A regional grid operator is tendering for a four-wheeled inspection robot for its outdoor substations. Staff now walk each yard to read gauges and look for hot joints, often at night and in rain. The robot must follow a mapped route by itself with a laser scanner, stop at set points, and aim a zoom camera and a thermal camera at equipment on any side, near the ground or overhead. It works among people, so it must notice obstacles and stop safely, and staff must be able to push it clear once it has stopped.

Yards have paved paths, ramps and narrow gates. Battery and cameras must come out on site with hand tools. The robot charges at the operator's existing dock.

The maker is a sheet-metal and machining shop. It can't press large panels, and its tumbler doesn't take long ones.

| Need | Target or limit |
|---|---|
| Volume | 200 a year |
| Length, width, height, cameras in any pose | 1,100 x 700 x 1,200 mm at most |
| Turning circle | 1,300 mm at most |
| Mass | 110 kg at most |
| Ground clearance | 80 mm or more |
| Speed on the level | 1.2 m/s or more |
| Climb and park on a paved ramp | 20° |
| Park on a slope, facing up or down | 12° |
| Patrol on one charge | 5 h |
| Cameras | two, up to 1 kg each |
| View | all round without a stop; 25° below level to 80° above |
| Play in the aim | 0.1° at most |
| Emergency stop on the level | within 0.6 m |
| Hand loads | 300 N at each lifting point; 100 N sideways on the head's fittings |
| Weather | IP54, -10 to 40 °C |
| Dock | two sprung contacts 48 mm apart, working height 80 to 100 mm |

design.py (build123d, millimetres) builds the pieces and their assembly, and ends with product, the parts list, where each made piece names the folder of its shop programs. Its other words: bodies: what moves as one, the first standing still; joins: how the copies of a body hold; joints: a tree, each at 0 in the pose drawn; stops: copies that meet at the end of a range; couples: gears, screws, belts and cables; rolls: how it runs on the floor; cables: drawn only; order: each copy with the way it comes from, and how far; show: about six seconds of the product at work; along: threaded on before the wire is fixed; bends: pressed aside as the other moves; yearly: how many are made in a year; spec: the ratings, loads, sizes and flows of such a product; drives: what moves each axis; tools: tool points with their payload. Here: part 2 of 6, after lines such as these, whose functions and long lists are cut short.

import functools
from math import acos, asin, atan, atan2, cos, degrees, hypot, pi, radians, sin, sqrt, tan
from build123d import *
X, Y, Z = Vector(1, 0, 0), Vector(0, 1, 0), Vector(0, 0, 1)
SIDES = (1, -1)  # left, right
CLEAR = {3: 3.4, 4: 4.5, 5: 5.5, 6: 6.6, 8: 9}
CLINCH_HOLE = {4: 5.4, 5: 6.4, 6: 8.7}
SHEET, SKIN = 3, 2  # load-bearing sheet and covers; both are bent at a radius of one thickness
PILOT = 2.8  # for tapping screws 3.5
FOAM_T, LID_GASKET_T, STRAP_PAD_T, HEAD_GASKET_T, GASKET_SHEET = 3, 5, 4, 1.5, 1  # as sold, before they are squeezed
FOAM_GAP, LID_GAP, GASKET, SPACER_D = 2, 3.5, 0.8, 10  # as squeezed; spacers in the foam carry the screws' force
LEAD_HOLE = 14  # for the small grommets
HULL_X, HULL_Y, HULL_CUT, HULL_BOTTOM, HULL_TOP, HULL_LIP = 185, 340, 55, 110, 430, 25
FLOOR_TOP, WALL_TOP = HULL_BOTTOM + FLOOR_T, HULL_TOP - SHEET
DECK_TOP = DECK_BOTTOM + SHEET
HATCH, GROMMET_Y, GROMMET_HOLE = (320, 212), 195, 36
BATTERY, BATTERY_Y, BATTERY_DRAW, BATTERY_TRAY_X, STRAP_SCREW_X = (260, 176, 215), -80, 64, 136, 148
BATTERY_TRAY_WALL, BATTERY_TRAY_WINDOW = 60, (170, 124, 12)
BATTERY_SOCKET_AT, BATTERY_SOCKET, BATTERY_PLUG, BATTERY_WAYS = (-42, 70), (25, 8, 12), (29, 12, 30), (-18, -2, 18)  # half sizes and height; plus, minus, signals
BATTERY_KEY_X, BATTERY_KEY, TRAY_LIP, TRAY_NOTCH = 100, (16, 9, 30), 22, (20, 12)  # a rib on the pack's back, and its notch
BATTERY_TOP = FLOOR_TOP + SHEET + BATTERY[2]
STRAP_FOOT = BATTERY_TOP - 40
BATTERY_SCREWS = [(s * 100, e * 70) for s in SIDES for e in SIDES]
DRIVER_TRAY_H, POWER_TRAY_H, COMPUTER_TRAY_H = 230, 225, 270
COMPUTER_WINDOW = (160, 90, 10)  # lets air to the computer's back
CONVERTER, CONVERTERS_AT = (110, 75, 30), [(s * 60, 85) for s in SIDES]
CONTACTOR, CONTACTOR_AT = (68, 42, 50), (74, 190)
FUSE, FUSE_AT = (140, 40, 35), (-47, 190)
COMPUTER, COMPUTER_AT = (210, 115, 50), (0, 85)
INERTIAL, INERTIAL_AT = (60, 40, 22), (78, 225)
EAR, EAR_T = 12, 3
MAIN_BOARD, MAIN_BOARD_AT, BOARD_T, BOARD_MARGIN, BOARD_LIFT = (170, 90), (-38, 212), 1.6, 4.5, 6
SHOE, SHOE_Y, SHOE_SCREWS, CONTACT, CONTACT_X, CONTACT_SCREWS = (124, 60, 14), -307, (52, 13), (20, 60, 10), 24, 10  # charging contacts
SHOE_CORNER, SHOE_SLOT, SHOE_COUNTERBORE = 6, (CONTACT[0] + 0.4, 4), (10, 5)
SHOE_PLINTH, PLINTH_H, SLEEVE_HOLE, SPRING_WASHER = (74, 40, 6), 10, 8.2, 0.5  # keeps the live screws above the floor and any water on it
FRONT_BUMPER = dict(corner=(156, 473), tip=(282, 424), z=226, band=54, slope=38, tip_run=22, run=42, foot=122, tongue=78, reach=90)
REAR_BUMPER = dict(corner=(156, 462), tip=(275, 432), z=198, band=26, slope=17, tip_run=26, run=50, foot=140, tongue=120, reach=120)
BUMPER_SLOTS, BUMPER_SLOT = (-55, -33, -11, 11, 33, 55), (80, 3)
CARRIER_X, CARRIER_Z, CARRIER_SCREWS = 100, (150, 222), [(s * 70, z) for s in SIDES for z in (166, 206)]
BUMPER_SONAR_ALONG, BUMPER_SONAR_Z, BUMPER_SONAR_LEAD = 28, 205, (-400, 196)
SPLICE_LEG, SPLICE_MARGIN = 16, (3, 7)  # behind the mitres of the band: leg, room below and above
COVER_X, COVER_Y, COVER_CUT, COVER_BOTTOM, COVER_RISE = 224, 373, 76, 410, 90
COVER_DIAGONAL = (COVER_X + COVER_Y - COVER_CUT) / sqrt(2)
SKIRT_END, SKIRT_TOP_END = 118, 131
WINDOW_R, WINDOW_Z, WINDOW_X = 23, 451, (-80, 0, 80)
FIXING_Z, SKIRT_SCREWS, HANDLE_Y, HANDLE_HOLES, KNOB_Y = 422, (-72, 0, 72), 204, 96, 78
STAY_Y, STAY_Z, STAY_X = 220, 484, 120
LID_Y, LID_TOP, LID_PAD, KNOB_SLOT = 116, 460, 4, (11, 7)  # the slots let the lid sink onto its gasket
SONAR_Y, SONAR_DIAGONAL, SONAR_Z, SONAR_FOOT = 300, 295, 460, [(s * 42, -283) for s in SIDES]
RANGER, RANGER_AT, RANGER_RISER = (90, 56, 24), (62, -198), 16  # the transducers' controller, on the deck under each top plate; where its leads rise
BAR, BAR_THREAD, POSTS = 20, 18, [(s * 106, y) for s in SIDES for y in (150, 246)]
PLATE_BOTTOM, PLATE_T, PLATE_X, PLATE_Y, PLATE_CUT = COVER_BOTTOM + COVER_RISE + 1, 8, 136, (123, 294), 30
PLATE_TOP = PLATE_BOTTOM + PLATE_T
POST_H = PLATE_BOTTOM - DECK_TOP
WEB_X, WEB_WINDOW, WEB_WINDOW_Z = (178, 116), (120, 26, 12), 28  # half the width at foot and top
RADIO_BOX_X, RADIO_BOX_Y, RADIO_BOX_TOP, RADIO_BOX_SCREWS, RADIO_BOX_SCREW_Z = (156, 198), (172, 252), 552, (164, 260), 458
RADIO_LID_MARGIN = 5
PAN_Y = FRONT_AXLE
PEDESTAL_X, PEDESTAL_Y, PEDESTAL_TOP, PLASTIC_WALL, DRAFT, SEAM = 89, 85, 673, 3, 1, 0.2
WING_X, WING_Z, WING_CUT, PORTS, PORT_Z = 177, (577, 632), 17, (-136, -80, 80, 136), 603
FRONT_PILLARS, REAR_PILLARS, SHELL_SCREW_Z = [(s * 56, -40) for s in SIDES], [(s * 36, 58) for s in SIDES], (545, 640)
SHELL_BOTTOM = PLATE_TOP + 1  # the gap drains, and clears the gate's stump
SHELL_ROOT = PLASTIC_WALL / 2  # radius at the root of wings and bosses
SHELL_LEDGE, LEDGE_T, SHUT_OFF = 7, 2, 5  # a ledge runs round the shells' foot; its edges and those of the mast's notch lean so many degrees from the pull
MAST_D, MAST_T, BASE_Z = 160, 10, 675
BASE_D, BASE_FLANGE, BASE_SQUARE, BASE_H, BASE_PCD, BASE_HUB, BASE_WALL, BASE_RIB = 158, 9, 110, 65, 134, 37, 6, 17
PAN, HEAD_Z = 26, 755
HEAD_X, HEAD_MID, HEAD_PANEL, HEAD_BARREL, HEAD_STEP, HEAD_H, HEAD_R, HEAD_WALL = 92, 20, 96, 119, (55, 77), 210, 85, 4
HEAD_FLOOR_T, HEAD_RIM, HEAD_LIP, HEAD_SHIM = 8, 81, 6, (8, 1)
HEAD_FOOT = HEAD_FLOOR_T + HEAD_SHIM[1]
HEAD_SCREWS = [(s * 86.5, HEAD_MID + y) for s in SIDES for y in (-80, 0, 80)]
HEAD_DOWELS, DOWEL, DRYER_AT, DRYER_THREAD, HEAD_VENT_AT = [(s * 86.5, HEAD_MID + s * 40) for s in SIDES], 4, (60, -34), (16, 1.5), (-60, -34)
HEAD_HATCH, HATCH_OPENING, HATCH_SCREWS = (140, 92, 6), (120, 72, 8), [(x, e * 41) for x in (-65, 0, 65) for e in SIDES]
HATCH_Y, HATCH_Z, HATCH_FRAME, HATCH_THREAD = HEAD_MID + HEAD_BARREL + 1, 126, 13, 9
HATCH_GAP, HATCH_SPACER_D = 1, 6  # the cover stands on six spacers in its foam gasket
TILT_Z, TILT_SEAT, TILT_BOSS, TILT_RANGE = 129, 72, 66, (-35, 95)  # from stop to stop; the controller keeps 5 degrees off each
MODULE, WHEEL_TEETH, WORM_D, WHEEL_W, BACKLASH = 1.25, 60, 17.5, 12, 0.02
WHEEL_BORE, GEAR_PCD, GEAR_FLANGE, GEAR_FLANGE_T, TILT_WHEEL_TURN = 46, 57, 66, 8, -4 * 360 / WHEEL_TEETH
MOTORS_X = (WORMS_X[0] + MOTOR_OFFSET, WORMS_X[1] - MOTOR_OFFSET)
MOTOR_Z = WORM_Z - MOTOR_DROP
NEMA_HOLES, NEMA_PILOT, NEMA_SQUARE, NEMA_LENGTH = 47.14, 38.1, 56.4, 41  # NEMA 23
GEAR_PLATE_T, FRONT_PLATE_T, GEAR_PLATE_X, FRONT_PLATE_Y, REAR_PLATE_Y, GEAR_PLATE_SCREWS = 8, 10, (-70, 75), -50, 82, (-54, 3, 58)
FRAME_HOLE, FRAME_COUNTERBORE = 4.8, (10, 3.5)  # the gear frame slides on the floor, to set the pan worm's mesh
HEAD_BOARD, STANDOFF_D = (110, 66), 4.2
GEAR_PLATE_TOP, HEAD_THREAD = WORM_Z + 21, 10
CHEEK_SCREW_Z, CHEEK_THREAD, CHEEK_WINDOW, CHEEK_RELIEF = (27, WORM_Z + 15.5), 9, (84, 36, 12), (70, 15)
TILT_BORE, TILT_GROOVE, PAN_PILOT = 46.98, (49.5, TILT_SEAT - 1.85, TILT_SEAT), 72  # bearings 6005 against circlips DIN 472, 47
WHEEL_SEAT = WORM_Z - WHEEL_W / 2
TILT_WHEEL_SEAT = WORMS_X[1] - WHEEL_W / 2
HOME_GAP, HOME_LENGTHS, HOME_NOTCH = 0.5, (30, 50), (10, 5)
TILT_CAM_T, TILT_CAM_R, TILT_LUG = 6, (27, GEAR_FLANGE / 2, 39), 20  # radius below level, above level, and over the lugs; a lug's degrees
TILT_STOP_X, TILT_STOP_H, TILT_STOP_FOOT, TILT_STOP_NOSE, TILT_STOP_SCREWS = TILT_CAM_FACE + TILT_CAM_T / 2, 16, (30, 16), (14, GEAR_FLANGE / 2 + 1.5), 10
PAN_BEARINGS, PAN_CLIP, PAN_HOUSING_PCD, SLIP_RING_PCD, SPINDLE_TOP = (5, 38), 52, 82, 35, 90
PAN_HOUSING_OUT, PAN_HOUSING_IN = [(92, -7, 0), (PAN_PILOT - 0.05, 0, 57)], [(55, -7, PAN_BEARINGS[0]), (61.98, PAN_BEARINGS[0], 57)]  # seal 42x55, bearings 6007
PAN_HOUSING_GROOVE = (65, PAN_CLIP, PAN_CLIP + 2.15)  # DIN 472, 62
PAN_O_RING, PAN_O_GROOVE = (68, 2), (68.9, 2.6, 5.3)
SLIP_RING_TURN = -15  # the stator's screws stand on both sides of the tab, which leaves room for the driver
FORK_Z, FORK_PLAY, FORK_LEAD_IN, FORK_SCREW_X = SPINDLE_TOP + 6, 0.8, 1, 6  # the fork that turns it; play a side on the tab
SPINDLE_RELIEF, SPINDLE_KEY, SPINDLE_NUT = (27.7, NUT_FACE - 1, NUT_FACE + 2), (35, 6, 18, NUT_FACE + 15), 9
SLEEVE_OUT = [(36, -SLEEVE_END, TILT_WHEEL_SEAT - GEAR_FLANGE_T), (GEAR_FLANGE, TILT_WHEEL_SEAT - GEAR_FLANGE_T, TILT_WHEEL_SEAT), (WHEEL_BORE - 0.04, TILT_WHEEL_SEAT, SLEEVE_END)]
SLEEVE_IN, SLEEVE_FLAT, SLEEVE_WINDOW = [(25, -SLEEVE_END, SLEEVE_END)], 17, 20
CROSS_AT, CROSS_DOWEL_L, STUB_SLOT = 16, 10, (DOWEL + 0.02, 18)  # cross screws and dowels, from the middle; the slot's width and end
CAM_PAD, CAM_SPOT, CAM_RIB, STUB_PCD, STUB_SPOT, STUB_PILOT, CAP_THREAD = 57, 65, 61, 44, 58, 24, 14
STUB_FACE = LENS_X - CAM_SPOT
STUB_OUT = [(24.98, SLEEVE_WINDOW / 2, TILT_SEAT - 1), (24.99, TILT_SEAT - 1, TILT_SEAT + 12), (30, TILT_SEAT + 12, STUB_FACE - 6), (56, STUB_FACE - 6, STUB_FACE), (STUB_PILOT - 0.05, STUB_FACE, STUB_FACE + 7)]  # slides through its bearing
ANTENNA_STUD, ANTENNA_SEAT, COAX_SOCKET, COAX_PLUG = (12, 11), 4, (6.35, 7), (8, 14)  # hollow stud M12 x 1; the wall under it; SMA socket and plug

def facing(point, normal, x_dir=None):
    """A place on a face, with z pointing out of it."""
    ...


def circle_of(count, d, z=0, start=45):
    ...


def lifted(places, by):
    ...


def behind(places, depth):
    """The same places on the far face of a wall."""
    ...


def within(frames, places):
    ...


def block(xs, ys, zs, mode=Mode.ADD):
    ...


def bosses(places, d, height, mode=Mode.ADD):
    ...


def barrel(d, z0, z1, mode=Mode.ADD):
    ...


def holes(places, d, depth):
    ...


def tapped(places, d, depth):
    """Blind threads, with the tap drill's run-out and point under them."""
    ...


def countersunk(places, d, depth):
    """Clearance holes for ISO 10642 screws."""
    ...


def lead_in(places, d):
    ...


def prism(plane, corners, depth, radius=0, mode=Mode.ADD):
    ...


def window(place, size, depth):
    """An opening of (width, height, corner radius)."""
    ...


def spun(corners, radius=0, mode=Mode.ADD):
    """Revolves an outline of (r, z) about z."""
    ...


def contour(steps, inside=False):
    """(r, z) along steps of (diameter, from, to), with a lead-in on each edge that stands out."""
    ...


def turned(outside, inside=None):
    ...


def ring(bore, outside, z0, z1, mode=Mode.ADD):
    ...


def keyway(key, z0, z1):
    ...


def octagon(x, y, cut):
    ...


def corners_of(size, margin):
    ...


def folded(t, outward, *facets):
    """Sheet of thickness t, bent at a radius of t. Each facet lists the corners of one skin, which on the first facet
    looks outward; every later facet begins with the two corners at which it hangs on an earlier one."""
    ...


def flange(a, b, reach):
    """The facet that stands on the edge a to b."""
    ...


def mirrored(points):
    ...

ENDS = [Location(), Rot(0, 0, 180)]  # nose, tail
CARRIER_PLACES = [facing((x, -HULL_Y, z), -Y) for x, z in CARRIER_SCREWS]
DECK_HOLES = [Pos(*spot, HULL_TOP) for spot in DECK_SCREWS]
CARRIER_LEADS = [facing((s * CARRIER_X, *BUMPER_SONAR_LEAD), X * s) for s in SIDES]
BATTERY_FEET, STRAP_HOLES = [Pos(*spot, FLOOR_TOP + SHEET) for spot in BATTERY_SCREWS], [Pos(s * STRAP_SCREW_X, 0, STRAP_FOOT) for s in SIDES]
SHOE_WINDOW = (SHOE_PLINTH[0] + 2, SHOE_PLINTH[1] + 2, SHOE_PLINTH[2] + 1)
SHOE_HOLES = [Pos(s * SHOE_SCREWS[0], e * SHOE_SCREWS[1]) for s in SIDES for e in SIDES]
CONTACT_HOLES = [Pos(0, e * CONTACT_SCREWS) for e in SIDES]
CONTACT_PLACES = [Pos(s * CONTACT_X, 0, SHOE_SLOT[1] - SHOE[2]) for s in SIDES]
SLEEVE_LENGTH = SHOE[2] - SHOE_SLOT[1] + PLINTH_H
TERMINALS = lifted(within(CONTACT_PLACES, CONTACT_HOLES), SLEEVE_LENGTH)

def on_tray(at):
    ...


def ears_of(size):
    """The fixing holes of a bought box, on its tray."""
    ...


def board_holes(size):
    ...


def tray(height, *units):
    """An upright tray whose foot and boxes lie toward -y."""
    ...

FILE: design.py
def make_power_tray():
    with BuildPart() as plate:
        tray(POWER_TRAY_H, (CONTACTOR, CONTACTOR_AT), (FUSE, FUSE_AT), *[(CONVERTER, at) for at in CONVERTERS_AT])
    return plate.part


def make_computer_tray():
    with BuildPart() as plate:
        tray(COMPUTER_TRAY_H, (COMPUTER, COMPUTER_AT), (INERTIAL, INERTIAL_AT))
        holes(within(on_tray(MAIN_BOARD_AT), board_holes(MAIN_BOARD)), 3, SHEET)
        window(on_tray(COMPUTER_AT), COMPUTER_WINDOW, SHEET)
    return plate.part


def make_box(size, sockets, fins=0):
    """A bought box with two ears, its sockets on the upper side and fins on its face."""
    w, h, d = size
    with BuildPart() as box:
        block((-w / 2, w / 2), (-h / 2, h / 2), (0, EAR_T))
        block((EAR - w / 2, w / 2 - EAR), (-h / 2, h / 2), (0, d))
        for k in range(fins):
            x = (k + 1) * (w - 2 * EAR) / (fins + 1) + EAR - w / 2
            block((x - 2, x + 2), (-h / 2, h / 2), (d - 5, d), Mode.SUBTRACT)
        for x in sockets_of(size, sockets):
            block((x - 6, x + 6), (h / 2, h / 2 + 4), (d / 2 - 5, d / 2 + 5))
        holes(lifted(ears_of(size), EAR_T), CLEAR[4], EAR_T)
    return box.part


def sockets_of(size, count):
    return [(k + 0.5 - count / 2) * (size[0] - 2 * EAR) / count for k in range(count)]


def make_board(size):
    with BuildPart() as board:
        with BuildSketch():
            Rectangle(*size)
        extrude(amount=BOARD_T)
        holes(lifted(board_holes(size), BOARD_T), 3.2, BOARD_T)
    return board.part


def make_main_board():
    return make_board(MAIN_BOARD)


def make_battery_tray():
    x, y, top = BATTERY_TRAY_X, BATTERY[1] / 2 + 6, STRAP_FOOT
    with BuildPart() as cradle:
        walls = [flange((s * x, -BATTERY_TRAY_WALL / 2, FLOOR_TOP), (s * x, BATTERY_TRAY_WALL / 2, FLOOR_TOP), Z * (top - SHEET - FLOOR_TOP)) for s in SIDES]
        folded(SHEET, -Z, flange((-x, -y, FLOOR_TOP), (x, -y, FLOOR_TOP), Y * 2 * y),
               *[flange((14 - x, e * y, FLOOR_TOP), (x - 14, e * y, FLOOR_TOP), Z * TRAY_LIP) for e in SIDES],
               *walls, *[flange(wall[2], wall[3], X * s * 22) for s, wall in zip(SIDES, walls)])
        holes(BATTERY_FEET + STRAP_HOLES, CLINCH_HOLE[5], SHEET)
        window(Pos(0, 0, FLOOR_TOP + SHEET), BATTERY_TRAY_WINDOW, SHEET)
        block([BATTERY_KEY_X + s * TRAY_NOTCH[0] / 2 for s in SIDES], (y - SHEET, y), (FLOOR_TOP + TRAY_LIP - TRAY_NOTCH[1], FLOOR_TOP + TRAY_LIP), Mode.SUBTRACT)
    return cradle.part


def keyed(x, y):
    """A plug's outline, with two corners cut."""
    return octagon(x, y, 4)[:4] + [(-x, -y), (x, -y)]


def make_battery():
    """With a keyed, touch-proof socket and two grips. Turned round, its rib stands on the tray's lip and the strap won't close."""
    (w, reach, h), rib_foot = BATTERY_KEY, TRAY_LIP - TRAY_NOTCH[1] - SHEET + 1
    with BuildPart() as pack:
        with BuildSketch():
            RectangleRounded(*BATTERY[:2], 10)
        extrude(amount=BATTERY[2])
        chamfer(pack.faces().sort_by(Axis.Z)[0].edges(), 2)
        holes(behind([Pos(x, y) for x, y in BATTERY_SCREWS], 0), 14, 4)
        prism(Plane(origin=(*BATTERY_SOCKET_AT, BATTERY[2])), keyed(*BATTERY_SOCKET[:2]), BATTERY_SOCKET[2])
        block([BATTERY_KEY_X + s * w / 2 for s in SIDES], (BATTERY[1] / 2, BATTERY[1] / 2 + reach), (rib_foot, rib_foot + h))
        for y in (-40, 40):
            block((-58, 58), (y - 7, y + 7), (BATTERY[2], BATTERY[2] + 34))
            block((-48, 48), (y - 7, y + 7), (BATTERY[2], BATTERY[2] + 25), Mode.SUBTRACT)
    return pack.part


def make_battery_plug():
    """Its latch isn't drawn."""
    with BuildPart() as plug:
        prism(Plane.XY, keyed(*BATTERY_PLUG[:2]), BATTERY_PLUG[2], 2)
        prism(Plane.XY, keyed(*BATTERY_SOCKET[:2]), BATTERY_SOCKET[2], mode=Mode.SUBTRACT)
    return plug.part


def make_battery_strap():
    x, y, top = BATTERY_TRAY_X, 25, BATTERY_TOP + 2 * SHEET
    with BuildPart() as strap:
        legs = [flange((s * x, -y, top), (s * x, y, top), Z * (STRAP_FOOT + SHEET - top)) for s in SIDES]
        folded(SHEET, Z, flange((-x, -y, top), (x, -y, top), Y * 2 * y), *legs, *[flange(leg[2], leg[3], X * s * 22) for s, leg in zip(SIDES, legs)])
        holes(lifted(STRAP_HOLES, SHEET), CLEAR[5], SHEET)
    return strap.part


def make_strap_pad():
    with BuildPart() as pad:
        with BuildSketch():
            RectangleRounded(BATTERY[0] - 20, 46, 4)
        extrude(amount=STRAP_PAD_T)
    return pad.part


def make_charging_shoe():
    """Holds the two contacts that the dock's springs meet. Brass sleeves carry the current and the screws' force through it."""
    w, l, h = SHOE
    with BuildPart() as shoe:
        prism(Plane.XY, corners_of(SHOE, 0)[:2] + corners_of(SHOE, 0)[:1:-1], -h, SHOE_CORNER)
        for place in CONTACT_PLACES:
            block([place.position.X + s * SHOE_SLOT[0] / 2 for s in SIDES], (-l / 2, l / 2), (-h, place.position.Z), Mode.SUBTRACT)
        holes(SHOE_HOLES, CLEAR[5], h)
        holes(behind(SHOE_HOLES, h), *SHOE_COUNTERBORE)
        with BuildSketch():
            RectangleRounded(*SHOE_PLINTH)
        extrude(amount=PLINTH_H)
        holes(TERMINALS, SLEEVE_HOLE, SLEEVE_LENGTH)
    return shoe.part


def make_shoe_gasket():
    with BuildPart() as gasket:
        with BuildSketch():
            RectangleRounded(*SHOE[:2], SHOE_CORNER)
            RectangleRounded(*SHOE_WINDOW, mode=Mode.SUBTRACT)
        extrude(amount=GASKET_SHEET)
        holes(lifted(SHOE_HOLES, GASKET_SHEET), CLEAR[5], GASKET_SHEET)
    return gasket.part


def make_charging_contact():
    w, l, h = CONTACT
    with BuildPart() as contact:
        prism(Plane.YZ.offset(-w / 2), [(-l / 2, 0), (h - l / 2, -h), (l / 2 - h, -h), (l / 2, 0)], w)
        holes(CONTACT_HOLES, 5, h)
    return contact.part


# ======================================================================== Bumpers
def bumper_edge(b):
    """Corner and tip of the left half of a bumper's edge, the way along the side facet, and the way out of it."""
    corner, tip = (Vector(x, -y, b["z"]) for x, y in (b["corner"], b["tip"]))
    along = (tip - corner).normalized()
    return corner, tip, along, along.cross(Z)


def bumper_sonars():
    corner, _, along, out = bumper_edge(FRONT_BUMPER)
    spot = corner + along * BUMPER_SONAR_ALONG + Z * (BUMPER_SONAR_Z - corner.Z)
    return [facing(spot, out), facing(*mirrored([spot, out]))]


def bumper(b, shelf):
    corner, tip, along, out = bumper_edge(b)
    rise, down = tan(radians(b["slope"])), Z * -b["band"]
    up_slope = lambda x, run: Vector(x, corner.Y + run, corner.Z + run * rise)
    crease = up_slope(corner.X - b["run"] * tan(atan2(along.Y, along.X) / 2), b["run"])
    half = [corner, crease, up_slope(b["foot"], b["run"]), up_slope(b["tongue"], b["reach"])]
    wing = [corner, crease, tip + (Z * rise - out) * b["tip_run"], tip]
    band = flange(corner + along * 2, tip, down)
    facets = [half + mirrored(half)[::-1], wing, mirrored(wing), flange(*mirrored([corner - X * 2]), corner - X * 2, down), band, mirrored(band)]
    folded(SHEET, Z - Y * rise, *facets, *[flange(half[3], *mirrored(half[3:]), Y * (-HULL_Y - 1 - half[3].Y))] * shelf)
    holes([facing((0, corner.Y, corner.Z - b["band"] + 7), -Y)], 5, SHEET)  # for the safety edge's lead
    return Plane(origin=up_slope(0, b["reach"] / 2), x_dir=X, z_dir=Z - Y * rise)


def make_front_bumper():
    with BuildPart() as shell:
        with BuildSketch(bumper(FRONT_BUMPER, True)):
            with Locations(*[(x, 0) for x in BUMPER_SLOTS]):
                SlotOverall(*BUMPER_SLOT, rotation=90)
        extrude(amount=-SHEET, mode=Mode.SUBTRACT)
        holes(bumper_sonars(), 12.3, SHEET)
    return shell.part


def make_rear_bumper():
    with BuildPart() as shell:
        bumper(REAR_BUMPER, False)
    return shell.part


def splice_ends(b):
    return b["z"] - b["band"] + SPLICE_MARGIN[0], b["z"] - SPLICE_MARGIN[1]


def bumper_splice(b):
    """Welded behind the left mitre of the band, so that the wing bears on the band's whole height."""
    (corner, _, along, _), (low, high) = bumper_edge(b), splice_ends(b)
    edge = [Vector(corner.X - SHEET * tan(atan2(along.Y, along.X) / 2), corner.Y + SHEET, z) for z in (low, high)]
    folded(SHEET, -Y, flange(*edge, X * -SPLICE_LEG), flange(*edge, along * SPLICE_LEG))


def splice_places(b):
    return [Location(), Pos(0, 0, sum(splice_ends(b))) * Rot(0, 180, 0)]


def make_front_splice():
    with BuildPart() as strip:
        bumper_splice(FRONT_BUMPER)
    return strip.part


def make_rear_splice():
    with BuildPart() as strip:
        bumper_splice(REAR_BUMPER)
    return strip.part


def bumper_carrier(b):
    """A channel whose two arms are welded under the bumper's slope and behind its band."""
    (low, high), slope, front = CARRIER_Z, radians(b["slope"]), SHEET - b["corner"][1]
    under = lambda run: (front - SHEET + run, b["z"] - SHEET / cos(slope) + run * tan(slope))
    arm = [(-HULL_Y, low), (-HULL_Y, high), under(b["run"] + 10), under(8), (front, b["z"] - 8), (front, b["z"] - b["band"] + 2), (front + 70, low)]
    folded(SHEET, Y, flange((-CARRIER_X, -HULL_Y, low), (CARRIER_X, -HULL_Y, low), Z * (high - low)), *[[(s * CARRIER_X, y, z) for y, z in arm] for s in SIDES])
    holes(lifted(CARRIER_PLACES, SHEET), CLINCH_HOLE[6], SHEET)
    holes([facing((0, -HULL_Y - SHEET, (low + high) / 2), -Y)], 26, SHEET)


def make_front_carrier():
    with BuildPart() as carrier:
        bumper_carrier(FRONT_BUMPER)
        holes(CARRIER_LEADS, LEAD_HOLE, SHEET)
    return carrier.part


def make_rear_carrier():
    with BuildPart() as carrier:
        bumper_carrier(REAR_BUMPER)
    return carrier.part


def make_safety_edge(b, size):
    """A rubber switch strip along the foot of a bumper's band."""
    (corner, tip, along, out), (height, depth) = bumper_edge(b), size
    half = [corner, tip, tip + out * depth, corner + Vector(depth * tan(atan2(along.Y, along.X) / 2), -depth, 0)]
    with BuildPart() as strip:
        prism(Plane.XY.offset(b["z"] - b["band"]), [(p.X, p.Y) for p in half + mirrored(half)[::-1]], height)
        outer = [p + Z * (h - b["band"]) for p in ((half[2] + half[3]) / 2, *mirrored([(half[2] + half[3]) / 2]), Vector(0, half[3].Y, b["z"])) for h in (0, height)]
        fillet([edge for edge in strip.edges() if any((edge.center() - p).length < 0.1 for p in outer)], height * 0.4)
    return strip.part


# ======================================================================== Deck and blue cover, drawn at the nose
def on_slope(heading, reach, along, z, lift=0):
    """A place on the cover's facet that looks toward heading and whose lower edge lies reach from the middle; y points uphill."""
    return Rot(0, 0, heading) * facing((reach - (z - COVER_BOTTOM), along, z), X + Z, Y) * Pos(0, 0, lift)


def on_side(side, y, z, lift=0):
    return on_slope(90 - 90 * side, COVER_X, side * y, z, lift)


DIAGONAL_ALONG = (COVER_Y - COVER_X) / sqrt(2)
SKIRT_PLACES = [on_slope(-90, COVER_Y, x, FIXING_Z) for x in SKIRT_SCREWS]
HANDLE_PLACES = [on_side(s, -HANDLE_Y, FIXING_Z) for s in SIDES]
HANDLE_FEET = [Pos(s * HANDLE_HOLES / 2, 0) for s in SIDES]
KNOB_PLACES = [on_side(s, e * KNOB_Y, FIXING_Z, LID_PAD) for s in SIDES for e in SIDES]
STAY_PLACES = [on_side(s, -STAY_Y, STAY_Z) for s in SIDES]
SONAR_PLACES = [facing((x, -SONAR_Y, SONAR_Z), -Y) for x in WINDOW_X] + [Rot(0, 0, -90 + s * 45) * facing((SONAR_DIAGONAL, -s * DIAGONAL_ALONG, SONAR_Z), X) for s in SIDES]
RADIO_BOX_PLACES = [on_side(1, y, RADIO_BOX_SCREW_Z) for y in RADIO_BOX_SCREWS]
RADIO_BOX_LEAD = on_side(1, sum(RADIO_BOX_Y) / 2, RADIO_BOX_SCREW_Z)
SONAR_FEET = [Pos(*spot, DECK_TOP) for spot in SONAR_FOOT]
RANGER_PLACES = within(ENDS, [facing((*RANGER_AT, DECK_TOP), Z, Y)])
DECK_NUTS = {4: within(ENDS, SONAR_FEET + lifted(SKIRT_PLACES, -SKIN)) + within(RANGER_PLACES, ears_of(RANGER)),
             5: lifted(within(ENDS, within(HANDLE_PLACES, HANDLE_FEET)), -SKIN), 6: lifted(KNOB_PLACES, -LID_PAD - SKIN)}
STAY_NUT = on_side(1, 0, STAY_Z, -SKIN)
WEB_PLACES = within(ENDS, [facing((0, y + way * BAR / 2, DECK_TOP), Y * way, X * -way) for (_, y), way in zip(POSTS, (-1, 1))])
WEB_HOLES, POST_CROSS_HOLE = [Pos(s * POSTS[0][0], POST_H / 2, SHEET) for s in SIDES], facing((0, BAR / 2, POST_H / 2), Y)
RADIO_LID_HOLES = [Pos(x, y, RADIO_BOX_TOP) for x in (RADIO_BOX_X[0] + RADIO_LID_MARGIN, RADIO_BOX_X[1] - RADIO_LID_MARGIN) for y in (RADIO_BOX_Y[0] + RADIO_LID_MARGIN, RADIO_BOX_Y[1] - RADIO_LID_MARGIN)]


def make_deck():
    """Closes the hull."""
    inset, drop = DECK_TOP - COVER_BOTTOM + SKIN * sqrt(2), DECK_TOP - COVER_BOTTOM - 1
    x, y = COVER_X - inset, COVER_Y - inset
    with BuildPart() as deck:
        folded(SHEET, Z, [(u, v, DECK_TOP) for u, v in octagon(x, y, 64)],
               *[flange((s * x, 70 - y, DECK_TOP), (s * x, y - 70, DECK_TOP), (X * s - Z) * drop) for s in SIDES],
               *[flange((85 - x, e * y, DECK_TOP), (x - 85, e * y, DECK_TOP), (Y * e - Z) * drop) for e in SIDES])
        with BuildSketch(Plane.XY.offset(DECK_TOP)):
            RectangleRounded(*HATCH, SKIN)
        extrude(amount=-SHEET, mode=Mode.SUBTRACT)
        holes(lifted(DECK_HOLES, FOAM_GAP + SHEET), CLEAR[5], SHEET)
        holes(within(ENDS, [Pos(u, v, DECK_TOP) for u, v in POSTS]), CLEAR[8], SHEET)
        holes(within(ENDS, [Pos(0, GROMMET_Y, DECK_TOP)]), GROMMET_HOLE, SHEET)
        for d, places in DECK_NUTS.items():
            holes(places, CLINCH_HOLE[d], SHEET)
    return deck.part


def make_coaming():
    """Half of the wall round the battery hatch: it keeps the deck's rain out and stiffens the deck."""
    x, y, top = HATCH[0] / 2 + SKIN, HATCH[1] / 2 + SKIN, LID_TOP - SKIN - LID_GAP
    with BuildPart() as wall:
        folded(SKIN, -Y, flange((-x, -y, DECK_TOP), (x, -y, DECK_TOP), Z * (top - DECK_TOP)), *[flange((s * x, -y, DECK_TOP), (s * x, -y, top), Y * y) for s in SIDES])
    return wall.part


def make_deck_web():
    """A beam on the deck from wall to wall, which takes the load of two posts."""
    (foot, top), h = WEB_X, POST_H - 1
    half = [(foot, 0), (foot, h - foot + top), (top, h)]
    with BuildPart() as web:
        prism(Plane.XY, half + [(-x, y) for x, y in half[::-1]], SHEET)
        with BuildSketch():
            with Locations((0, WEB_WINDOW_Z)):
                RectangleRounded(*WEB_WINDOW)
        extrude(amount=SHEET, mode=Mode.SUBTRACT)
        holes(WEB_HOLES, CLEAR[6], SHEET)
    return web.part


def make_lid_gasket():
    """Lies on the coaming."""
    with BuildPart() as gasket:
        with BuildSketch():
            RectangleRounded(HATCH[0] + 18, HATCH[1] + 11, 6)
            RectangleRounded(HATCH[0] - 14, HATCH[1] - 14, 6, mode=Mode.SUBTRACT)
        extrude(amount=LID_GASKET_T)
    return gasket.part


def skirt():
    x, y, cut = COVER_X - COVER_RISE, COVER_Y - COVER_RISE, COVER_CUT - COVER_RISE * (2 - sqrt(2))
    low = [Vector(u, -v, COVER_BOTTOM) for u, v in ((COVER_X - COVER_CUT, COVER_Y), (COVER_X, COVER_Y - COVER_CUT), (COVER_X, SKIRT_END))]
    high = [Vector(u, -v, COVER_BOTTOM + COVER_RISE) for u, v in ((x - cut, y), (x, y - cut), (x, SKIRT_TOP_END))]
    facets = [[low[k], high[k], high[k + 1], low[k + 1]] for k in range(2)]
    folded(SKIN, Z - Y, [low[0], high[0], *mirrored([high[0], low[0]])], *facets, *map(mirrored, facets))
    windows = [on_slope(-90, COVER_Y, u, WINDOW_Z) for u in WINDOW_X] + [on_slope(-90 + s * 45, COVER_DIAGONAL, -s * DIAGONAL_ALONG, WINDOW_Z) for s in SIDES]
    with BuildSketch(*[Plane(place) for place in windows]) as arches:
        with BuildLine():
            Polyline((WINDOW_R, 4), (WINDOW_R, 0), (-WINDOW_R, 0), (-WINDOW_R, 4))
            ThreePointArc((-WINDOW_R, 4), (0, WINDOW_R + 4), (WINDOW_R, 4))
        make_face()
    extrude(arches.sketch, SKIN, both=True, mode=Mode.SUBTRACT)
    holes(SKIRT_PLACES + STAY_PLACES, CLEAR[4], SKIN)
    holes(within(HANDLE_PLACES, HANDLE_FEET), CLEAR[5], SKIN)


def make_front_skirt():
    with BuildPart() as cover:
        skirt()
    return cover.part


def make_rear_skirt():
    with BuildPart() as cover:
        skirt()
        holes(within(ENDS[1], RADIO_BOX_PLACES), PILOT, SKIN)
        holes([ENDS[1] * RADIO_BOX_LEAD], LEAD_HOLE, SKIN)
    return cover.part


def make_lid():
    x, drop = COVER_X + LID_PAD * sqrt(2) - (LID_TOP - COVER_BOTTOM), LID_TOP - COVER_BOTTOM + 1
    with BuildPart() as lid:
        folded(SKIN, Z, flange((-x, -LID_Y, LID_TOP), (x, -LID_Y, LID_TOP), Y * 2 * LID_Y),
               *[flange((s * x, -LID_Y, LID_TOP), (s * x, LID_Y, LID_TOP), (X * s - Z) * drop) for s in SIDES],
               *[flange((12 - x, e * LID_Y, LID_TOP), (x - 12, e * LID_Y, LID_TOP), Z * (DECK_TOP + 1 - LID_TOP)) for e in SIDES])
        with BuildSketch(*[Plane(place) for place in KNOB_PLACES]):
            SlotOverall(*KNOB_SLOT, rotation=90)
        extrude(amount=SKIN, both=True, mode=Mode.SUBTRACT)
    return lid.part


def make_lid_pad():
    """Just fills the gap between lid and deck, so that the knobs draw the lid down on its gasket."""
    with BuildPart() as pad:
        with BuildSketch():
            RectangleRounded(2 * LID_Y - 8, 24, 3)
        extrude(amount=-LID_PAD)
        holes([Pos(s * KNOB_Y, 0) for s in SIDES], KNOB_SLOT[0], LID_PAD)
    return pad.part


def make_sonar_bracket():
    x, top = SONAR_DIAGONAL * sqrt(2) - SONAR_Y, SONAR_Z + 16
    with BuildPart() as bracket:
        folded(SHEET, -Y, flange((-x, -SONAR_Y, DECK_TOP), (x, -SONAR_Y, DECK_TOP), Z * (top - DECK_TOP)),
               *[flange((s * x, -SONAR_Y, DECK_TOP), (s * x, -SONAR_Y, top), (X * s + Y) * 32) for s in SIDES],
               flange((-62, -SONAR_Y, DECK_TOP), (62, -SONAR_Y, DECK_TOP), Y * 26))
        holes(SONAR_PLACES, 18, SHEET)
        holes(lifted(SONAR_FEET, SHEET), CLEAR[4], SHEET)
    return bracket.part


def make_skirt_stay():
    """Hangs under a top plate and takes the skirt's upper screw."""
    x = COVER_X - (PLATE_BOTTOM - COVER_BOTTOM) - SKIN * sqrt(2)
    edge = (x, -10, PLATE_BOTTOM), (x, 10, PLATE_BOTTOM)
    with BuildPart() as stay:
        folded(SHEET, Z, flange(*edge, X * -19), flange(*edge, (X - Z) * 25))
        holes([Pos(STAY_X - 1, 0, PLATE_BOTTOM)], CLEAR[4], SHEET)
        holes([STAY_NUT], CLINCH_HOLE[4], SHEET)
    return stay.part


def square_bar(length):
    block((-BAR / 2, BAR / 2), (-BAR / 2, BAR / 2), (0, length))
    tapped([Pos(0, 0, length), Rot(180, 0, 0)], 8, BAR_THREAD)


def make_post():
    with BuildPart() as post:
        square_bar(POST_H)
        holes([POST_CROSS_HOLE], 6, BAR)
    return post.part


def top_plate():
    """Drawn at the tail."""
    near, far = PLATE_Y
    prism(Plane.XY.offset(PLATE_BOTTOM), [(-PLATE_X, near), (PLATE_X, near), *octagon(PLATE_X, far, PLATE_CUT)[:4]], PLATE_T, 4)
    countersunk([Pos(x, y, PLATE_TOP) for x, y in POSTS], 8, PLATE_T)
    holes([Pos(s * (STAY_X - 1), STAY_Y, PLATE_TOP) for s in SIDES], 4, PLATE_T)


def make_front_plate():
    with BuildPart() as plate:
        top_plate()
        holes([Pos(0, -PAN_Y, PLATE_TOP)], 70, PLATE_T)
        holes([Pos(-x, -PAN_Y - y, PLATE_TOP) for x, y in FRONT_PILLARS + REAR_PILLARS], CLEAR[8], PLATE_T)
    return plate.part


def make_rear_plate():
    with BuildPart() as plate:
        top_plate()
        holes([Pos(0, GROMMET_Y, PLATE_TOP)], 70, PLATE_T)
        holes(lifted(FOOT_BOLTS, PLATE_T), CLEAR[6], PLATE_T)
    return plate.part


def make_radio_box():
    """Holds the remote-control receiver's antenna, on the left rear slope."""
    (x0, x1), (y0, y1), slope, top = RADIO_BOX_X, RADIO_BOX_Y, COVER_X + COVER_BOTTOM, RADIO_BOX_TOP - PLASTIC_WALL
    with BuildPart() as box:
        prism(Plane.XZ.offset(-y1), [(x0, slope - x0), (x1, slope - x1), (x1, top), (x0, top)], y1 - y0)
        fillet(box.edges().filter_by(Axis.Z), 2)
        with BuildSketch(Plane(RADIO_BOX_LEAD)):
            RectangleRounded(y1 - y0 + 30, 16, 4)
        extrude(amount=PLASTIC_WALL)
        block((x0 + PLASTIC_WALL, x1 - PLASTIC_WALL), (y0 + PLASTIC_WALL, y1 - PLASTIC_WALL), (slope - x1, top), Mode.SUBTRACT)
        bosses(lifted(RADIO_LID_HOLES, -PLASTIC_WALL - 12), 8, 12)
        holes(lifted(RADIO_LID_HOLES, -PLASTIC_WALL), PILOT, 12)
        holes(lifted(RADIO_BOX_PLACES, PLASTIC_WALL), 4, PLASTIC_WALL)
    return box.part

def make_radio_box_lid():
    with BuildPart() as lid:
        block(RADIO_BOX_X, RADIO_BOX_Y, (RADIO_BOX_TOP - PLASTIC_WALL, RADIO_BOX_TOP))
        fillet(lid.edges().filter_by(Axis.Z), 2)
        bosses(lifted(ANTENNAS[2:], -ANTENNA_SEAT), 2 * ANTENNA_STUD[0], ANTENNA_SEAT)
        holes(ANTENNAS[2:], ANTENNA_STUD[0] + 0.4, ANTENNA_SEAT)
        holes(RADIO_LID_HOLES, 4, PLASTIC_WALL)
    return lid.part


def make_handle():
    """A front-fixing bow handle."""
    half, height, thick = HANDLE_HOLES / 2, 30, 9
    with BuildPart() as handle:
        with BuildSketch(Plane.XZ) as bow:
            with BuildLine():
                FilletPolyline((-half - 11, 0), (-half + 8, height), (half - 8, height), (half + 11, 0), radius=24)
                FilletPolyline((-half + 6, 0), (-half + 16, height - thick), (half - 16, height - thick), (half - 6, 0), radius=14)
                for s in SIDES:
                    Line((s * (half + 11), 0), (s * (half - 6), 0))
            make_face()
        extrude(bow.sketch, 8, both=True)
        fillet([edge for edge in handle.edges() if abs(edge.center().Y) > 7.9 and edge.center().Z > 0.1], 3)
        holes(lifted(HANDLE_FEET, height), CLEAR[5], height)
        holes(lifted(HANDLE_FEET, height), 9.5, height - 5)
    return handle.part


def make_knob():
    """Five-lobed knob with an M6 stud."""
    with BuildPart() as knob:
        with BuildSketch(Plane.XY.offset(9)) as star:
            Circle(20)
            with PolarLocations(31, 5):
                Circle(15, mode=Mode.SUBTRACT)
            fillet(star.vertices(), 3)
        extrude(amount=11)
        chamfer(knob.faces().sort_by(Axis.Z)[-1].edges(), 1.5)
        barrel(16, 0, 9)
        barrel(6, -15, 0)
    return knob.part


# ======================================================================== Pedestal and pan base
PEDESTAL = Pos(0, PAN_Y)
PILLAR_H = BASE_Z - MAST_T - PLATE_TOP
PILLAR_HOLES = [facing((0, BAR / 2, z - PLATE_TOP), Y) for z in SHELL_SCREW_Z]
PORT_PLACES = [facing((x, -PEDESTAL_Y, PORT_Z), -Y) for x in PORTS]
FRONT_BOSSES = [facing((x, y - BAR / 2, z), Y) for x, y in FRONT_PILLARS for z in SHELL_SCREW_Z]
REAR_BOSSES = [facing((x, y + BAR / 2, z), Y) for x, y in REAR_PILLARS for z in SHELL_SCREW_Z]
BASE_BOLTS = circle_of(4, BASE_PCD, BASE_FLANGE, 0)


def pillar(cross_hole):
    square_bar(PILLAR_H)
    holes(PILLAR_HOLES, cross_hole, BAR)


def make_front_pillar():
    with BuildPart() as bar:
        pillar(CLEAR[4])
    return bar.part


def make_rear_pillar():
    with BuildPart() as bar:
        pillar(4)
    return bar.part


def make_pedestal_plate():
    with BuildPart() as plate:
        ring(70, MAST_D, -MAST_T, 0)
        countersunk([Pos(x, y) for x, y in FRONT_PILLARS + REAR_PILLARS], 8, MAST_T)
        holes(lifted(BASE_BOLTS, -BASE_FLANGE), 8, MAST_T)
    return plate.part


@functools.cache
def pedestal_half(end, wall):
    """The front (-1) or rear half of the winged body, or with a wall the room inside it."""
    seam, depth, bottom = Plane.XZ.offset(-end * SEAM), PEDESTAL_Y - SEAM - wall, SHELL_BOTTOM + (LEDGE_T if wall else 0)
    with BuildPart() as half:
        with BuildSketch(seam) as wings:
            with Locations((0, sum(WING_Z) / 2)):
                Rectangle(2 * (WING_X - wall), WING_Z[1] - WING_Z[0] - 2 * wall)
                Rectangle(2 * (PEDESTAL_X - wall), 2 * (WING_Z[1] - WING_Z[0]))
            fillet([corner for corner in wings.vertices() if abs(corner.X) < PEDESTAL_X + 1 and WING_Z[0] - 1 < corner.Y < WING_Z[1] + 1], SHELL_ROOT + wall)
        extrude(wings.sketch, depth, dir=Y * end, taper=DRAFT)
        if end < 0:
            chamfer([edge for edge in half.faces().sort_by(Axis.Y)[0].edges() if abs(edge.center().X) > WING_X - WING_CUT], WING_CUT - wall * (2 - sqrt(2)))
        fillet([edge for edge in half.edges() if abs(edge.center().Y) > (1 if abs(edge.center().X) > WING_X - WING_CUT else depth - 1)], 6 - wall)
        with BuildPart() as column:
            with BuildSketch(seam) as front:
                with Locations((0, (bottom + PEDESTAL_TOP - wall) / 2)):
                    Rectangle(2 * (PEDESTAL_X - wall), PEDESTAL_TOP - wall - bottom)
            extrude(front.sketch, depth, dir=Y * end, taper=DRAFT)
            fillet([edge for edge in column.edges() if abs(edge.center().Y) > 1 and (wall or edge.center().Z > bottom + 3)], 1.5 if wall else 2.5)
    return half.part


@functools.cache
def shell_openings(end):
    """The notch for the mast and the window in the foot, each as far as the core fills it."""
    lean, r, inner = radians(SHUT_OFF), MAST_D / 2 + 0.5, PEDESTAL_Y - SHELL_LEDGE
    side, rise = PEDESTAL_X - SHELL_LEDGE, PEDESTAL_Y * tan(lean)
    with BuildPart() as openings:
        with BuildSketch(Plane.XY.offset(PEDESTAL_TOP - 2 * PLASTIC_WALL)):
            with BuildLine():
                left, right = ((s * r * cos(lean), end * r * sin(lean)) for s in SIDES)
                ThreePointArc(left, (0, end * r), right)
                Polyline(right, (-r / cos(lean), 0), (r / cos(lean), 0), left)
            make_face()
        extrude(amount=2 * PLASTIC_WALL + rise, dir=Z)
        foot = [(side, 0), (side - inner * tan(lean), end * inner), (inner * tan(lean) - side, end * inner), (-side, 0)]
        prism(Plane.XY.offset(SHELL_BOTTOM - rise), foot, 2 * PLASTIC_WALL + rise)
        wedge = [(0, SHELL_BOTTOM - rise), (end * PEDESTAL_Y, SHELL_BOTTOM), (end * PEDESTAL_Y, PEDESTAL_TOP), (0, PEDESTAL_TOP + rise)]
        prism(Plane.YZ.offset(-PEDESTAL_X), wedge, 2 * PEDESTAL_X, mode=Mode.INTERSECT)
    return openings.part


def drafted_bosses(shell, places, d, height):
    """From their tips, which are d across, to the wall, where they are rounded."""
    root = d / 2 + height * tan(radians(DRAFT))
    with Locations(*places):
        Cone(d / 2, root, height, align=(Align.CENTER, Align.CENTER, Align.MIN))
    fillet([edge for edge in shell.edges().filter_by(GeomType.CIRCLE) if abs(edge.radius - root) < 0.01 and edge.is_closed], SHELL_ROOT)


def pedestal_shell(end):
    add(pedestal_half(end, 0))
    add(pedestal_half(end, PLASTIC_WALL), mode=Mode.SUBTRACT)
    add(shell_openings(end), mode=Mode.SUBTRACT)


def make_front_shell():
    reach = PEDESTAL_Y + FRONT_PILLARS[0][1] - BAR / 2
    with BuildPart() as shell:
        pedestal_shell(-1)
        drafted_bosses(shell, behind(FRONT_BOSSES, 0), 10, reach - PLASTIC_WALL)
        holes(FRONT_BOSSES, 5, 10)  # for heat-set inserts
        with Locations(*lifted(FRONT_BOSSES, -10)):
            Cone(1.9, CLEAR[4] / 2, reach - PLASTIC_WALL - 10, align=(Align.CENTER, Align.CENTER, Align.MAX), mode=Mode.SUBTRACT)
        holes(PORT_PLACES, 18.4, PLASTIC_WALL)
    return shell.part


def make_rear_shell():
    reach = PEDESTAL_Y - REAR_PILLARS[0][1] - BAR / 2
    with BuildPart() as shell:
        pedestal_shell(1)
        drafted_bosses(shell, REAR_BOSSES, 13, reach - PLASTIC_WALL)
        holes(lifted(REAR_BOSSES, reach), CLEAR[4], reach)
        with Locations(*lifted(REAR_BOSSES, PLASTIC_WALL)):
            Cone(4, 4.25, reach - PLASTIC_WALL, align=(Align.CENTER, Align.CENTER, Align.MIN), mode=Mode.SUBTRACT)
    return shell.part


@functools.cache
def pan_base_outside(stock):
    """Flange, block and gussets, with stock on top and underneath."""
    half, draft = BASE_SQUARE / 2, tan(radians(1.5))
    with BuildPart() as outside:
        spun([(0, -stock), (BASE_D / 2 + draft * stock, -stock), (BASE_D / 2 - draft * BASE_FLANGE, BASE_FLANGE), (0, BASE_FLANGE)])
        with BuildSketch(Plane.XY.offset(BASE_FLANGE)):
            RectangleRounded(BASE_SQUARE, BASE_SQUARE, 9)
        extrude(amount=BASE_H + stock - BASE_FLANGE, taper=DRAFT)
        fillet([edge for edge in outside.edges() if abs(edge.center().Z - BASE_FLANGE) < 0.01 and edge.length < BASE_SQUARE], 3)
        for turn in range(4):
            for s in SIDES:
                foot = [(half - 3, s * BASE_RIB - 3), (half + 17, s * BASE_RIB - 3), (half + 17, s * BASE_RIB + 3), (half - 3, s * BASE_RIB + 3)]
                peak = [(half - 3, s * BASE_RIB - 1.5), (half - 1.5, s * BASE_RIB - 1.5), (half - 1.5, s * BASE_RIB + 1.5), (half - 3, s * BASE_RIB + 1.5)]
                loft([Rot(0, 0, 90 * turn) * Face(Wire.make_polygon([(x, y, z) for x, y in corners])) for corners, z in ((foot, BASE_FLANGE), (peak, BASE_H - 16))], ruled=True)
    return outside.part


@functools.cache
def pan_base_pocket(stock):
    """What the core keeps free round the hub."""
    side, ceiling = BASE_SQUARE - 2 * BASE_WALL + 2 * stock * tan(radians(2)), BASE_H - BASE_FLANGE
    with BuildPart() as pocket:
        with BuildSketch(Plane.XY.offset(-stock)):
            RectangleRounded(side, side, 7)
        extrude(amount=ceiling + stock, taper=2)
        spun([(0, BASE_HUB - stock), (25 - 0.1 * stock, BASE_HUB - stock), (27, ceiling), (0, ceiling)], mode=Mode.SUBTRACT)
        fillet(pocket.edges().group_by(Axis.Z)[-1], 3)
    return pocket.part


def make_pan_base():
    with BuildPart() as base:
        add(pan_base_outside(0))
        add(pan_base_pocket(0), mode=Mode.SUBTRACT)
        spun([(0, BASE_HUB), *contour([(SPINDLE_KEY[0], BASE_HUB, BASE_H)], True), (0, BASE_H)], mode=Mode.SUBTRACT)
        keyway(SPINDLE_KEY, BASE_HUB, BASE_H)
        holes(BASE_BOLTS, CLEAR[8], BASE_FLANGE)
    return base.part


# ======================================================================== Head
SPINDLE_FRAME = Pos(0, PAN_Y, HEAD_Z)
HEAD = SPINDLE_FRAME * Rot(0, 0, PAN)
TILT_AXIS = facing((0, HEAD_MID, TILT_Z), X, Z)
TILT_ENDS = [facing((0, HEAD_MID, TILT_Z), X * s, Z) for s in SIDES]
GEAR_SCREWS = circle_of(4, GEAR_PCD, WHEEL_W)
SLIP_RING_SCREWS = circle_of(3, SLIP_RING_PCD, SPINDLE_TOP, SLIP_RING_TURN)
FORK_SCREWS = [Pos(s * FORK_SCREW_X, FRONT_PLATE_Y - FRONT_PLATE_T / 2) for s in SIDES]
PAN_HOUSING_SCREWS = circle_of(4, PAN_HOUSING_PCD)
PLATE_FEET = [facing((x, y, HEAD_FLOOR_T), -Z) for y in (FRONT_PLATE_Y - GEAR_PLATE_T / 2, REAR_PLATE_Y + GEAR_PLATE_T / 2) for x in GEAR_PLATE_SCREWS]
CHEEK_SPAN = REAR_PLATE_Y - FRONT_PLATE_Y + GEAR_PLATE_T
CHEEK_PLACES = [facing((x, (FRONT_PLATE_Y + REAR_PLATE_Y) / 2, 0), X * s, Y * s) for x, s in zip(GEAR_PLATE_X[::-1], SIDES)]
CHEEK_HOLES = [Pos(s * CHEEK_SPAN / 2, z) for s in SIDES for z in CHEEK_SCREW_Z]
FLOOR_SCREWS = [facing((x, y, 0), -Z) for x, y in HEAD_SCREWS]
MOTOR_SEATS = [facing((x, REAR_PLATE_Y, MOTOR_Z), Y, Z) for x in MOTORS_X]
NEMA_SCREWS = circle_of(4, NEMA_HOLES * sqrt(2))
HATCH_FACE, HATCH_HOLES = facing((0, HATCH_Y, HATCH_Z), Y, -X), [Pos(*spot) for spot in HATCH_SCREWS]
HEAD_BOARD_SEAT = facing((0, HATCH_Y + HATCH_GAP, HATCH_Z), -Y, X)
FLOOR_DOWELS, DRYER_PLACE, HEAD_VENT = [facing((x, y, 0), -Z) for x, y in HEAD_DOWELS], facing((*DRYER_AT, 0), -Z), facing((*HEAD_VENT_AT, 0), -Z)
HOME_PLACES = [facing((0, -GEAR_FLANGE / 2 - HOME_GAP, WHEEL_SEAT - GEAR_FLANGE_T / 2), Y), facing((TILT_STOP_X, HEAD_MID + GEAR_FLANGE / 2 + HOME_GAP, TILT_Z), -Y)]  # the tips
HOME_NUTS = [facing((place.position.X, y, place.position.Z), Y * way) for place, y, way in zip(HOME_PLACES, (FRONT_PLATE_Y - FRONT_PLATE_T, REAR_PLATE_Y + GEAR_PLATE_T), (-1, 1))]
TILT_STOP, TILT_STOP_HOLES = Pos(TILT_STOP_X, REAR_PLATE_Y, TILT_Z), [facing((s * TILT_STOP_SCREWS, 0, 0), Y) for s in SIDES]
TILT_GEAR_SCREWS = within(Rot(0, 0, TILT_WHEEL_TURN), lifted(GEAR_SCREWS, TILT_WHEEL_SEAT - WHEEL_W))
CAM_THREADS = within(Rot(0, 0, 90 + TILT_WHEEL_TURN), circle_of(4, GEAR_PCD, TILT_CAM_T))
CROSS_SCREWS = [facing((0, -SLEEVE_FLAT, s * CROSS_AT), -Y) for s in SIDES]  # they face the hatch while the cameras are level
CROSS_DOWELS = [facing((-SLEEVE_OUT[0][0] / 2, 0, s * CROSS_AT), -X) for s in SIDES]
STUB_THREADS = [facing((0, s * STUB_OUT[0][0] / 2, CROSS_AT), Y * s) for s in SIDES]  # one serves on the left, the other on the right
STUB_SCREWS, STUB_DOWEL = circle_of(4, STUB_PCD, STUB_FACE), Pos(STUB_PCD / 2, 0)


def head_outline(wall, foot):
    """The head's side view, down to foot; the crown falls 2 degrees each way, for draft."""
    panel, wide, r, crown = HEAD_PANEL - (HEAD_LIP if wall else 0), HEAD_BARREL - wall, HEAD_R - wall, radians(2)
    shift, run = wall * tan(radians(22)), HEAD_BARREL - HEAD_R
    centre = HEAD_H - run * tan(crown) - HEAD_R / cos(crown)
    with BuildSketch(Plane.YZ) as outline:
        with BuildLine():
            for s in SIDES:
                on_arc = lambda angle: (HEAD_MID + s * (run + r * sin(angle)), centre + r * cos(angle))
                Polyline((HEAD_MID, foot), (HEAD_MID + s * panel, foot), (HEAD_MID + s * panel, HEAD_STEP[0] + shift), (HEAD_MID + s * wide, HEAD_STEP[1] + shift), on_arc(pi / 2))
                ThreePointArc(on_arc(pi / 2), on_arc(pi / 4), on_arc(crown))
                Line(on_arc(crown), (HEAD_MID, HEAD_H - wall / cos(crown)))
        make_face()
    return outline.sketch


@functools.cache
def head_room(foot):
    """What the core keeps free: the inside, less the rim, the two bearing bosses and the hatch's frame."""
    x = HEAD_X - HEAD_WALL
    with BuildPart() as room:
        extrude(head_outline(HEAD_WALL, foot), x, both=True)
        fillet([edge for edge in room.edges() if abs(edge.center().X) > x - 1 and edge.center().Z > foot + 1], 3)
        for s, end in zip(SIDES, TILT_ENDS):
            rim = [(s * HEAD_RIM, foot), (s * HEAD_X, foot), (s * HEAD_X, HEAD_FOOT + 34), (s * (x + 1), HEAD_FOOT + 34), (s * HEAD_RIM, HEAD_FOOT + 16)]
            prism(Plane.XZ.offset(-HEAD_MID - HEAD_BARREL), rim, 2 * HEAD_BARREL, mode=Mode.SUBTRACT)
            with Locations(end * Pos(0, 0, TILT_BOSS)):
                Cone(28, 31, x - TILT_BOSS, align=(Align.CENTER, Align.CENTER, Align.MIN), mode=Mode.SUBTRACT)
        fillet([edge for edge in room.edges().filter_by(GeomType.CIRCLE) if abs(edge.radius - 31) < 0.1], 3)
        block([s * HEAD_HATCH[0] / 2 for s in SIDES], (HATCH_Y - HATCH_FRAME, HATCH_Y), (HEAD_STEP[0], HEAD_H), Mode.SUBTRACT)
        with BuildSketch(Plane(HATCH_FACE)):
            RectangleRounded(*HATCH_OPENING)
        extrude(amount=-2 * HATCH_FRAME)
    return room.part


def hatch_pad(stock):
    """The flat on which the hatch's cover lies, with draft."""
    (w, h, r), lean = HEAD_HATCH, stock * tan(radians(2))
    with BuildSketch(Plane(HATCH_FACE).offset(stock)) as face:
        RectangleRounded(w - 2 * lean, h - 2 * lean, r - lean)
    extrude(face.sketch, stock + 2 * HATCH_FRAME, dir=-Y, taper=-2)


def label_recess():
    block((-36, 36), (HEAD_MID - HEAD_PANEL, HEAD_MID - HEAD_PANEL + 0.6), (20, 38), Mode.SUBTRACT)


def make_head_body():
    with BuildPart() as body:
        extrude(head_outline(0, HEAD_FOOT), HEAD_X, both=True)
        hatch_pad(0)
        add(head_room(0), mode=Mode.SUBTRACT)
        label_recess()
        faces = lifted(TILT_ENDS, HEAD_X)
        holes(faces, TILT_BORE, HEAD_X - TILT_BOSS)
        lead_in(faces, TILT_BORE)
        bosses(lifted(TILT_ENDS, TILT_GROOVE[1]), TILT_GROOVE[0], TILT_GROOVE[2] - TILT_GROOVE[1], Mode.SUBTRACT)
        tapped(lifted(FLOOR_SCREWS, -HEAD_FOOT), 4, HEAD_THREAD)
        holes(lifted(FLOOR_DOWELS, -HEAD_FOOT), DOWEL, HEAD_THREAD)
        tapped(within(HATCH_FACE, HATCH_HOLES), 4, HATCH_THREAD)
    return body.part


def make_hatch_cover():
    """Carries the head board, so that every lead in the head is plugged in outside it."""
    with BuildPart() as cover:
        with BuildSketch():
            RectangleRounded(*HEAD_HATCH)
        extrude(amount=SKIN)
        holes(lifted(HATCH_HOLES, SKIN), CLEAR[4], SKIN)
        holes(lifted(board_holes(HEAD_BOARD), SKIN), STANDOFF_D, SKIN)
    return cover.part


def make_hatch_gasket():
    """Soft closed-cell foam, which the thin cover keeps squeezed between its screws."""
    with BuildPart() as gasket:
        with BuildSketch():
            RectangleRounded(*HEAD_HATCH)
            RectangleRounded(*HATCH_OPENING, mode=Mode.SUBTRACT)
        extrude(amount=HEAD_GASKET_T)
        holes(lifted(HATCH_HOLES, HEAD_GASKET_T), HATCH_SPACER_D, HEAD_GASKET_T)
    return gasket.part


def make_head_floor():
    with BuildPart() as floor:
        with BuildSketch():
            with Locations((0, HEAD_MID)):
                RectangleRounded(2 * HEAD_X, 2 * HEAD_PANEL, 2)
        extrude(amount=HEAD_FLOOR_T)
        holes([Pos(0, 0, HEAD_FLOOR_T)], PAN_PILOT, HEAD_FLOOR_T)
        lead_in([Rot(180, 0, 0)], PAN_PILOT)
        holes(lifted(PAN_HOUSING_SCREWS, HEAD_FLOOR_T), CLEAR[4], HEAD_FLOOR_T)
        countersunk(FLOOR_SCREWS, 4, HEAD_FLOOR_T)
        holes(lifted(PLATE_FEET, HEAD_FLOOR_T), FRAME_HOLE, HEAD_FLOOR_T)
        holes(lifted(PLATE_FEET, HEAD_FLOOR_T), *FRAME_COUNTERBORE)
        holes(FLOOR_DOWELS, DOWEL, HEAD_FLOOR_T)
        holes([DRYER_PLACE], DRYER_THREAD[0], HEAD_FLOOR_T)
        holes([HEAD_VENT], 12, HEAD_FLOOR_T)
    return floor.part


def make_head_gasket():
    """It only seals: the body stands on six steel shims in it, which are picked to set the tilt worm's mesh."""
    with BuildPart() as gasket:
        with BuildSketch():
            with Locations((0, HEAD_MID)):
                RectangleRounded(2 * HEAD_X, 2 * HEAD_PANEL, 2)
                RectangleRounded(2 * HEAD_RIM, 2 * (HEAD_PANEL - HEAD_LIP), 2, mode=Mode.SUBTRACT)
        extrude(amount=HEAD_GASKET_T)
        holes([Pos(x, y, HEAD_GASKET_T) for x, y in HEAD_SCREWS], HEAD_SHIM[0], HEAD_GASKET_T)
        holes([Pos(x, y, HEAD_GASKET_T) for x, y in HEAD_DOWELS], DOWEL, HEAD_GASKET_T)
    return gasket.part


def make_pan_housing():
    with BuildPart() as housing:
        turned(PAN_HOUSING_OUT, PAN_HOUSING_IN)
        barrel(*PAN_HOUSING_GROOVE, Mode.SUBTRACT)
        ring(PAN_O_GROOVE[0], PAN_PILOT, *PAN_O_GROOVE[1:], Mode.SUBTRACT)
        holes(PAN_HOUSING_SCREWS, 4, 7)
    return housing.part
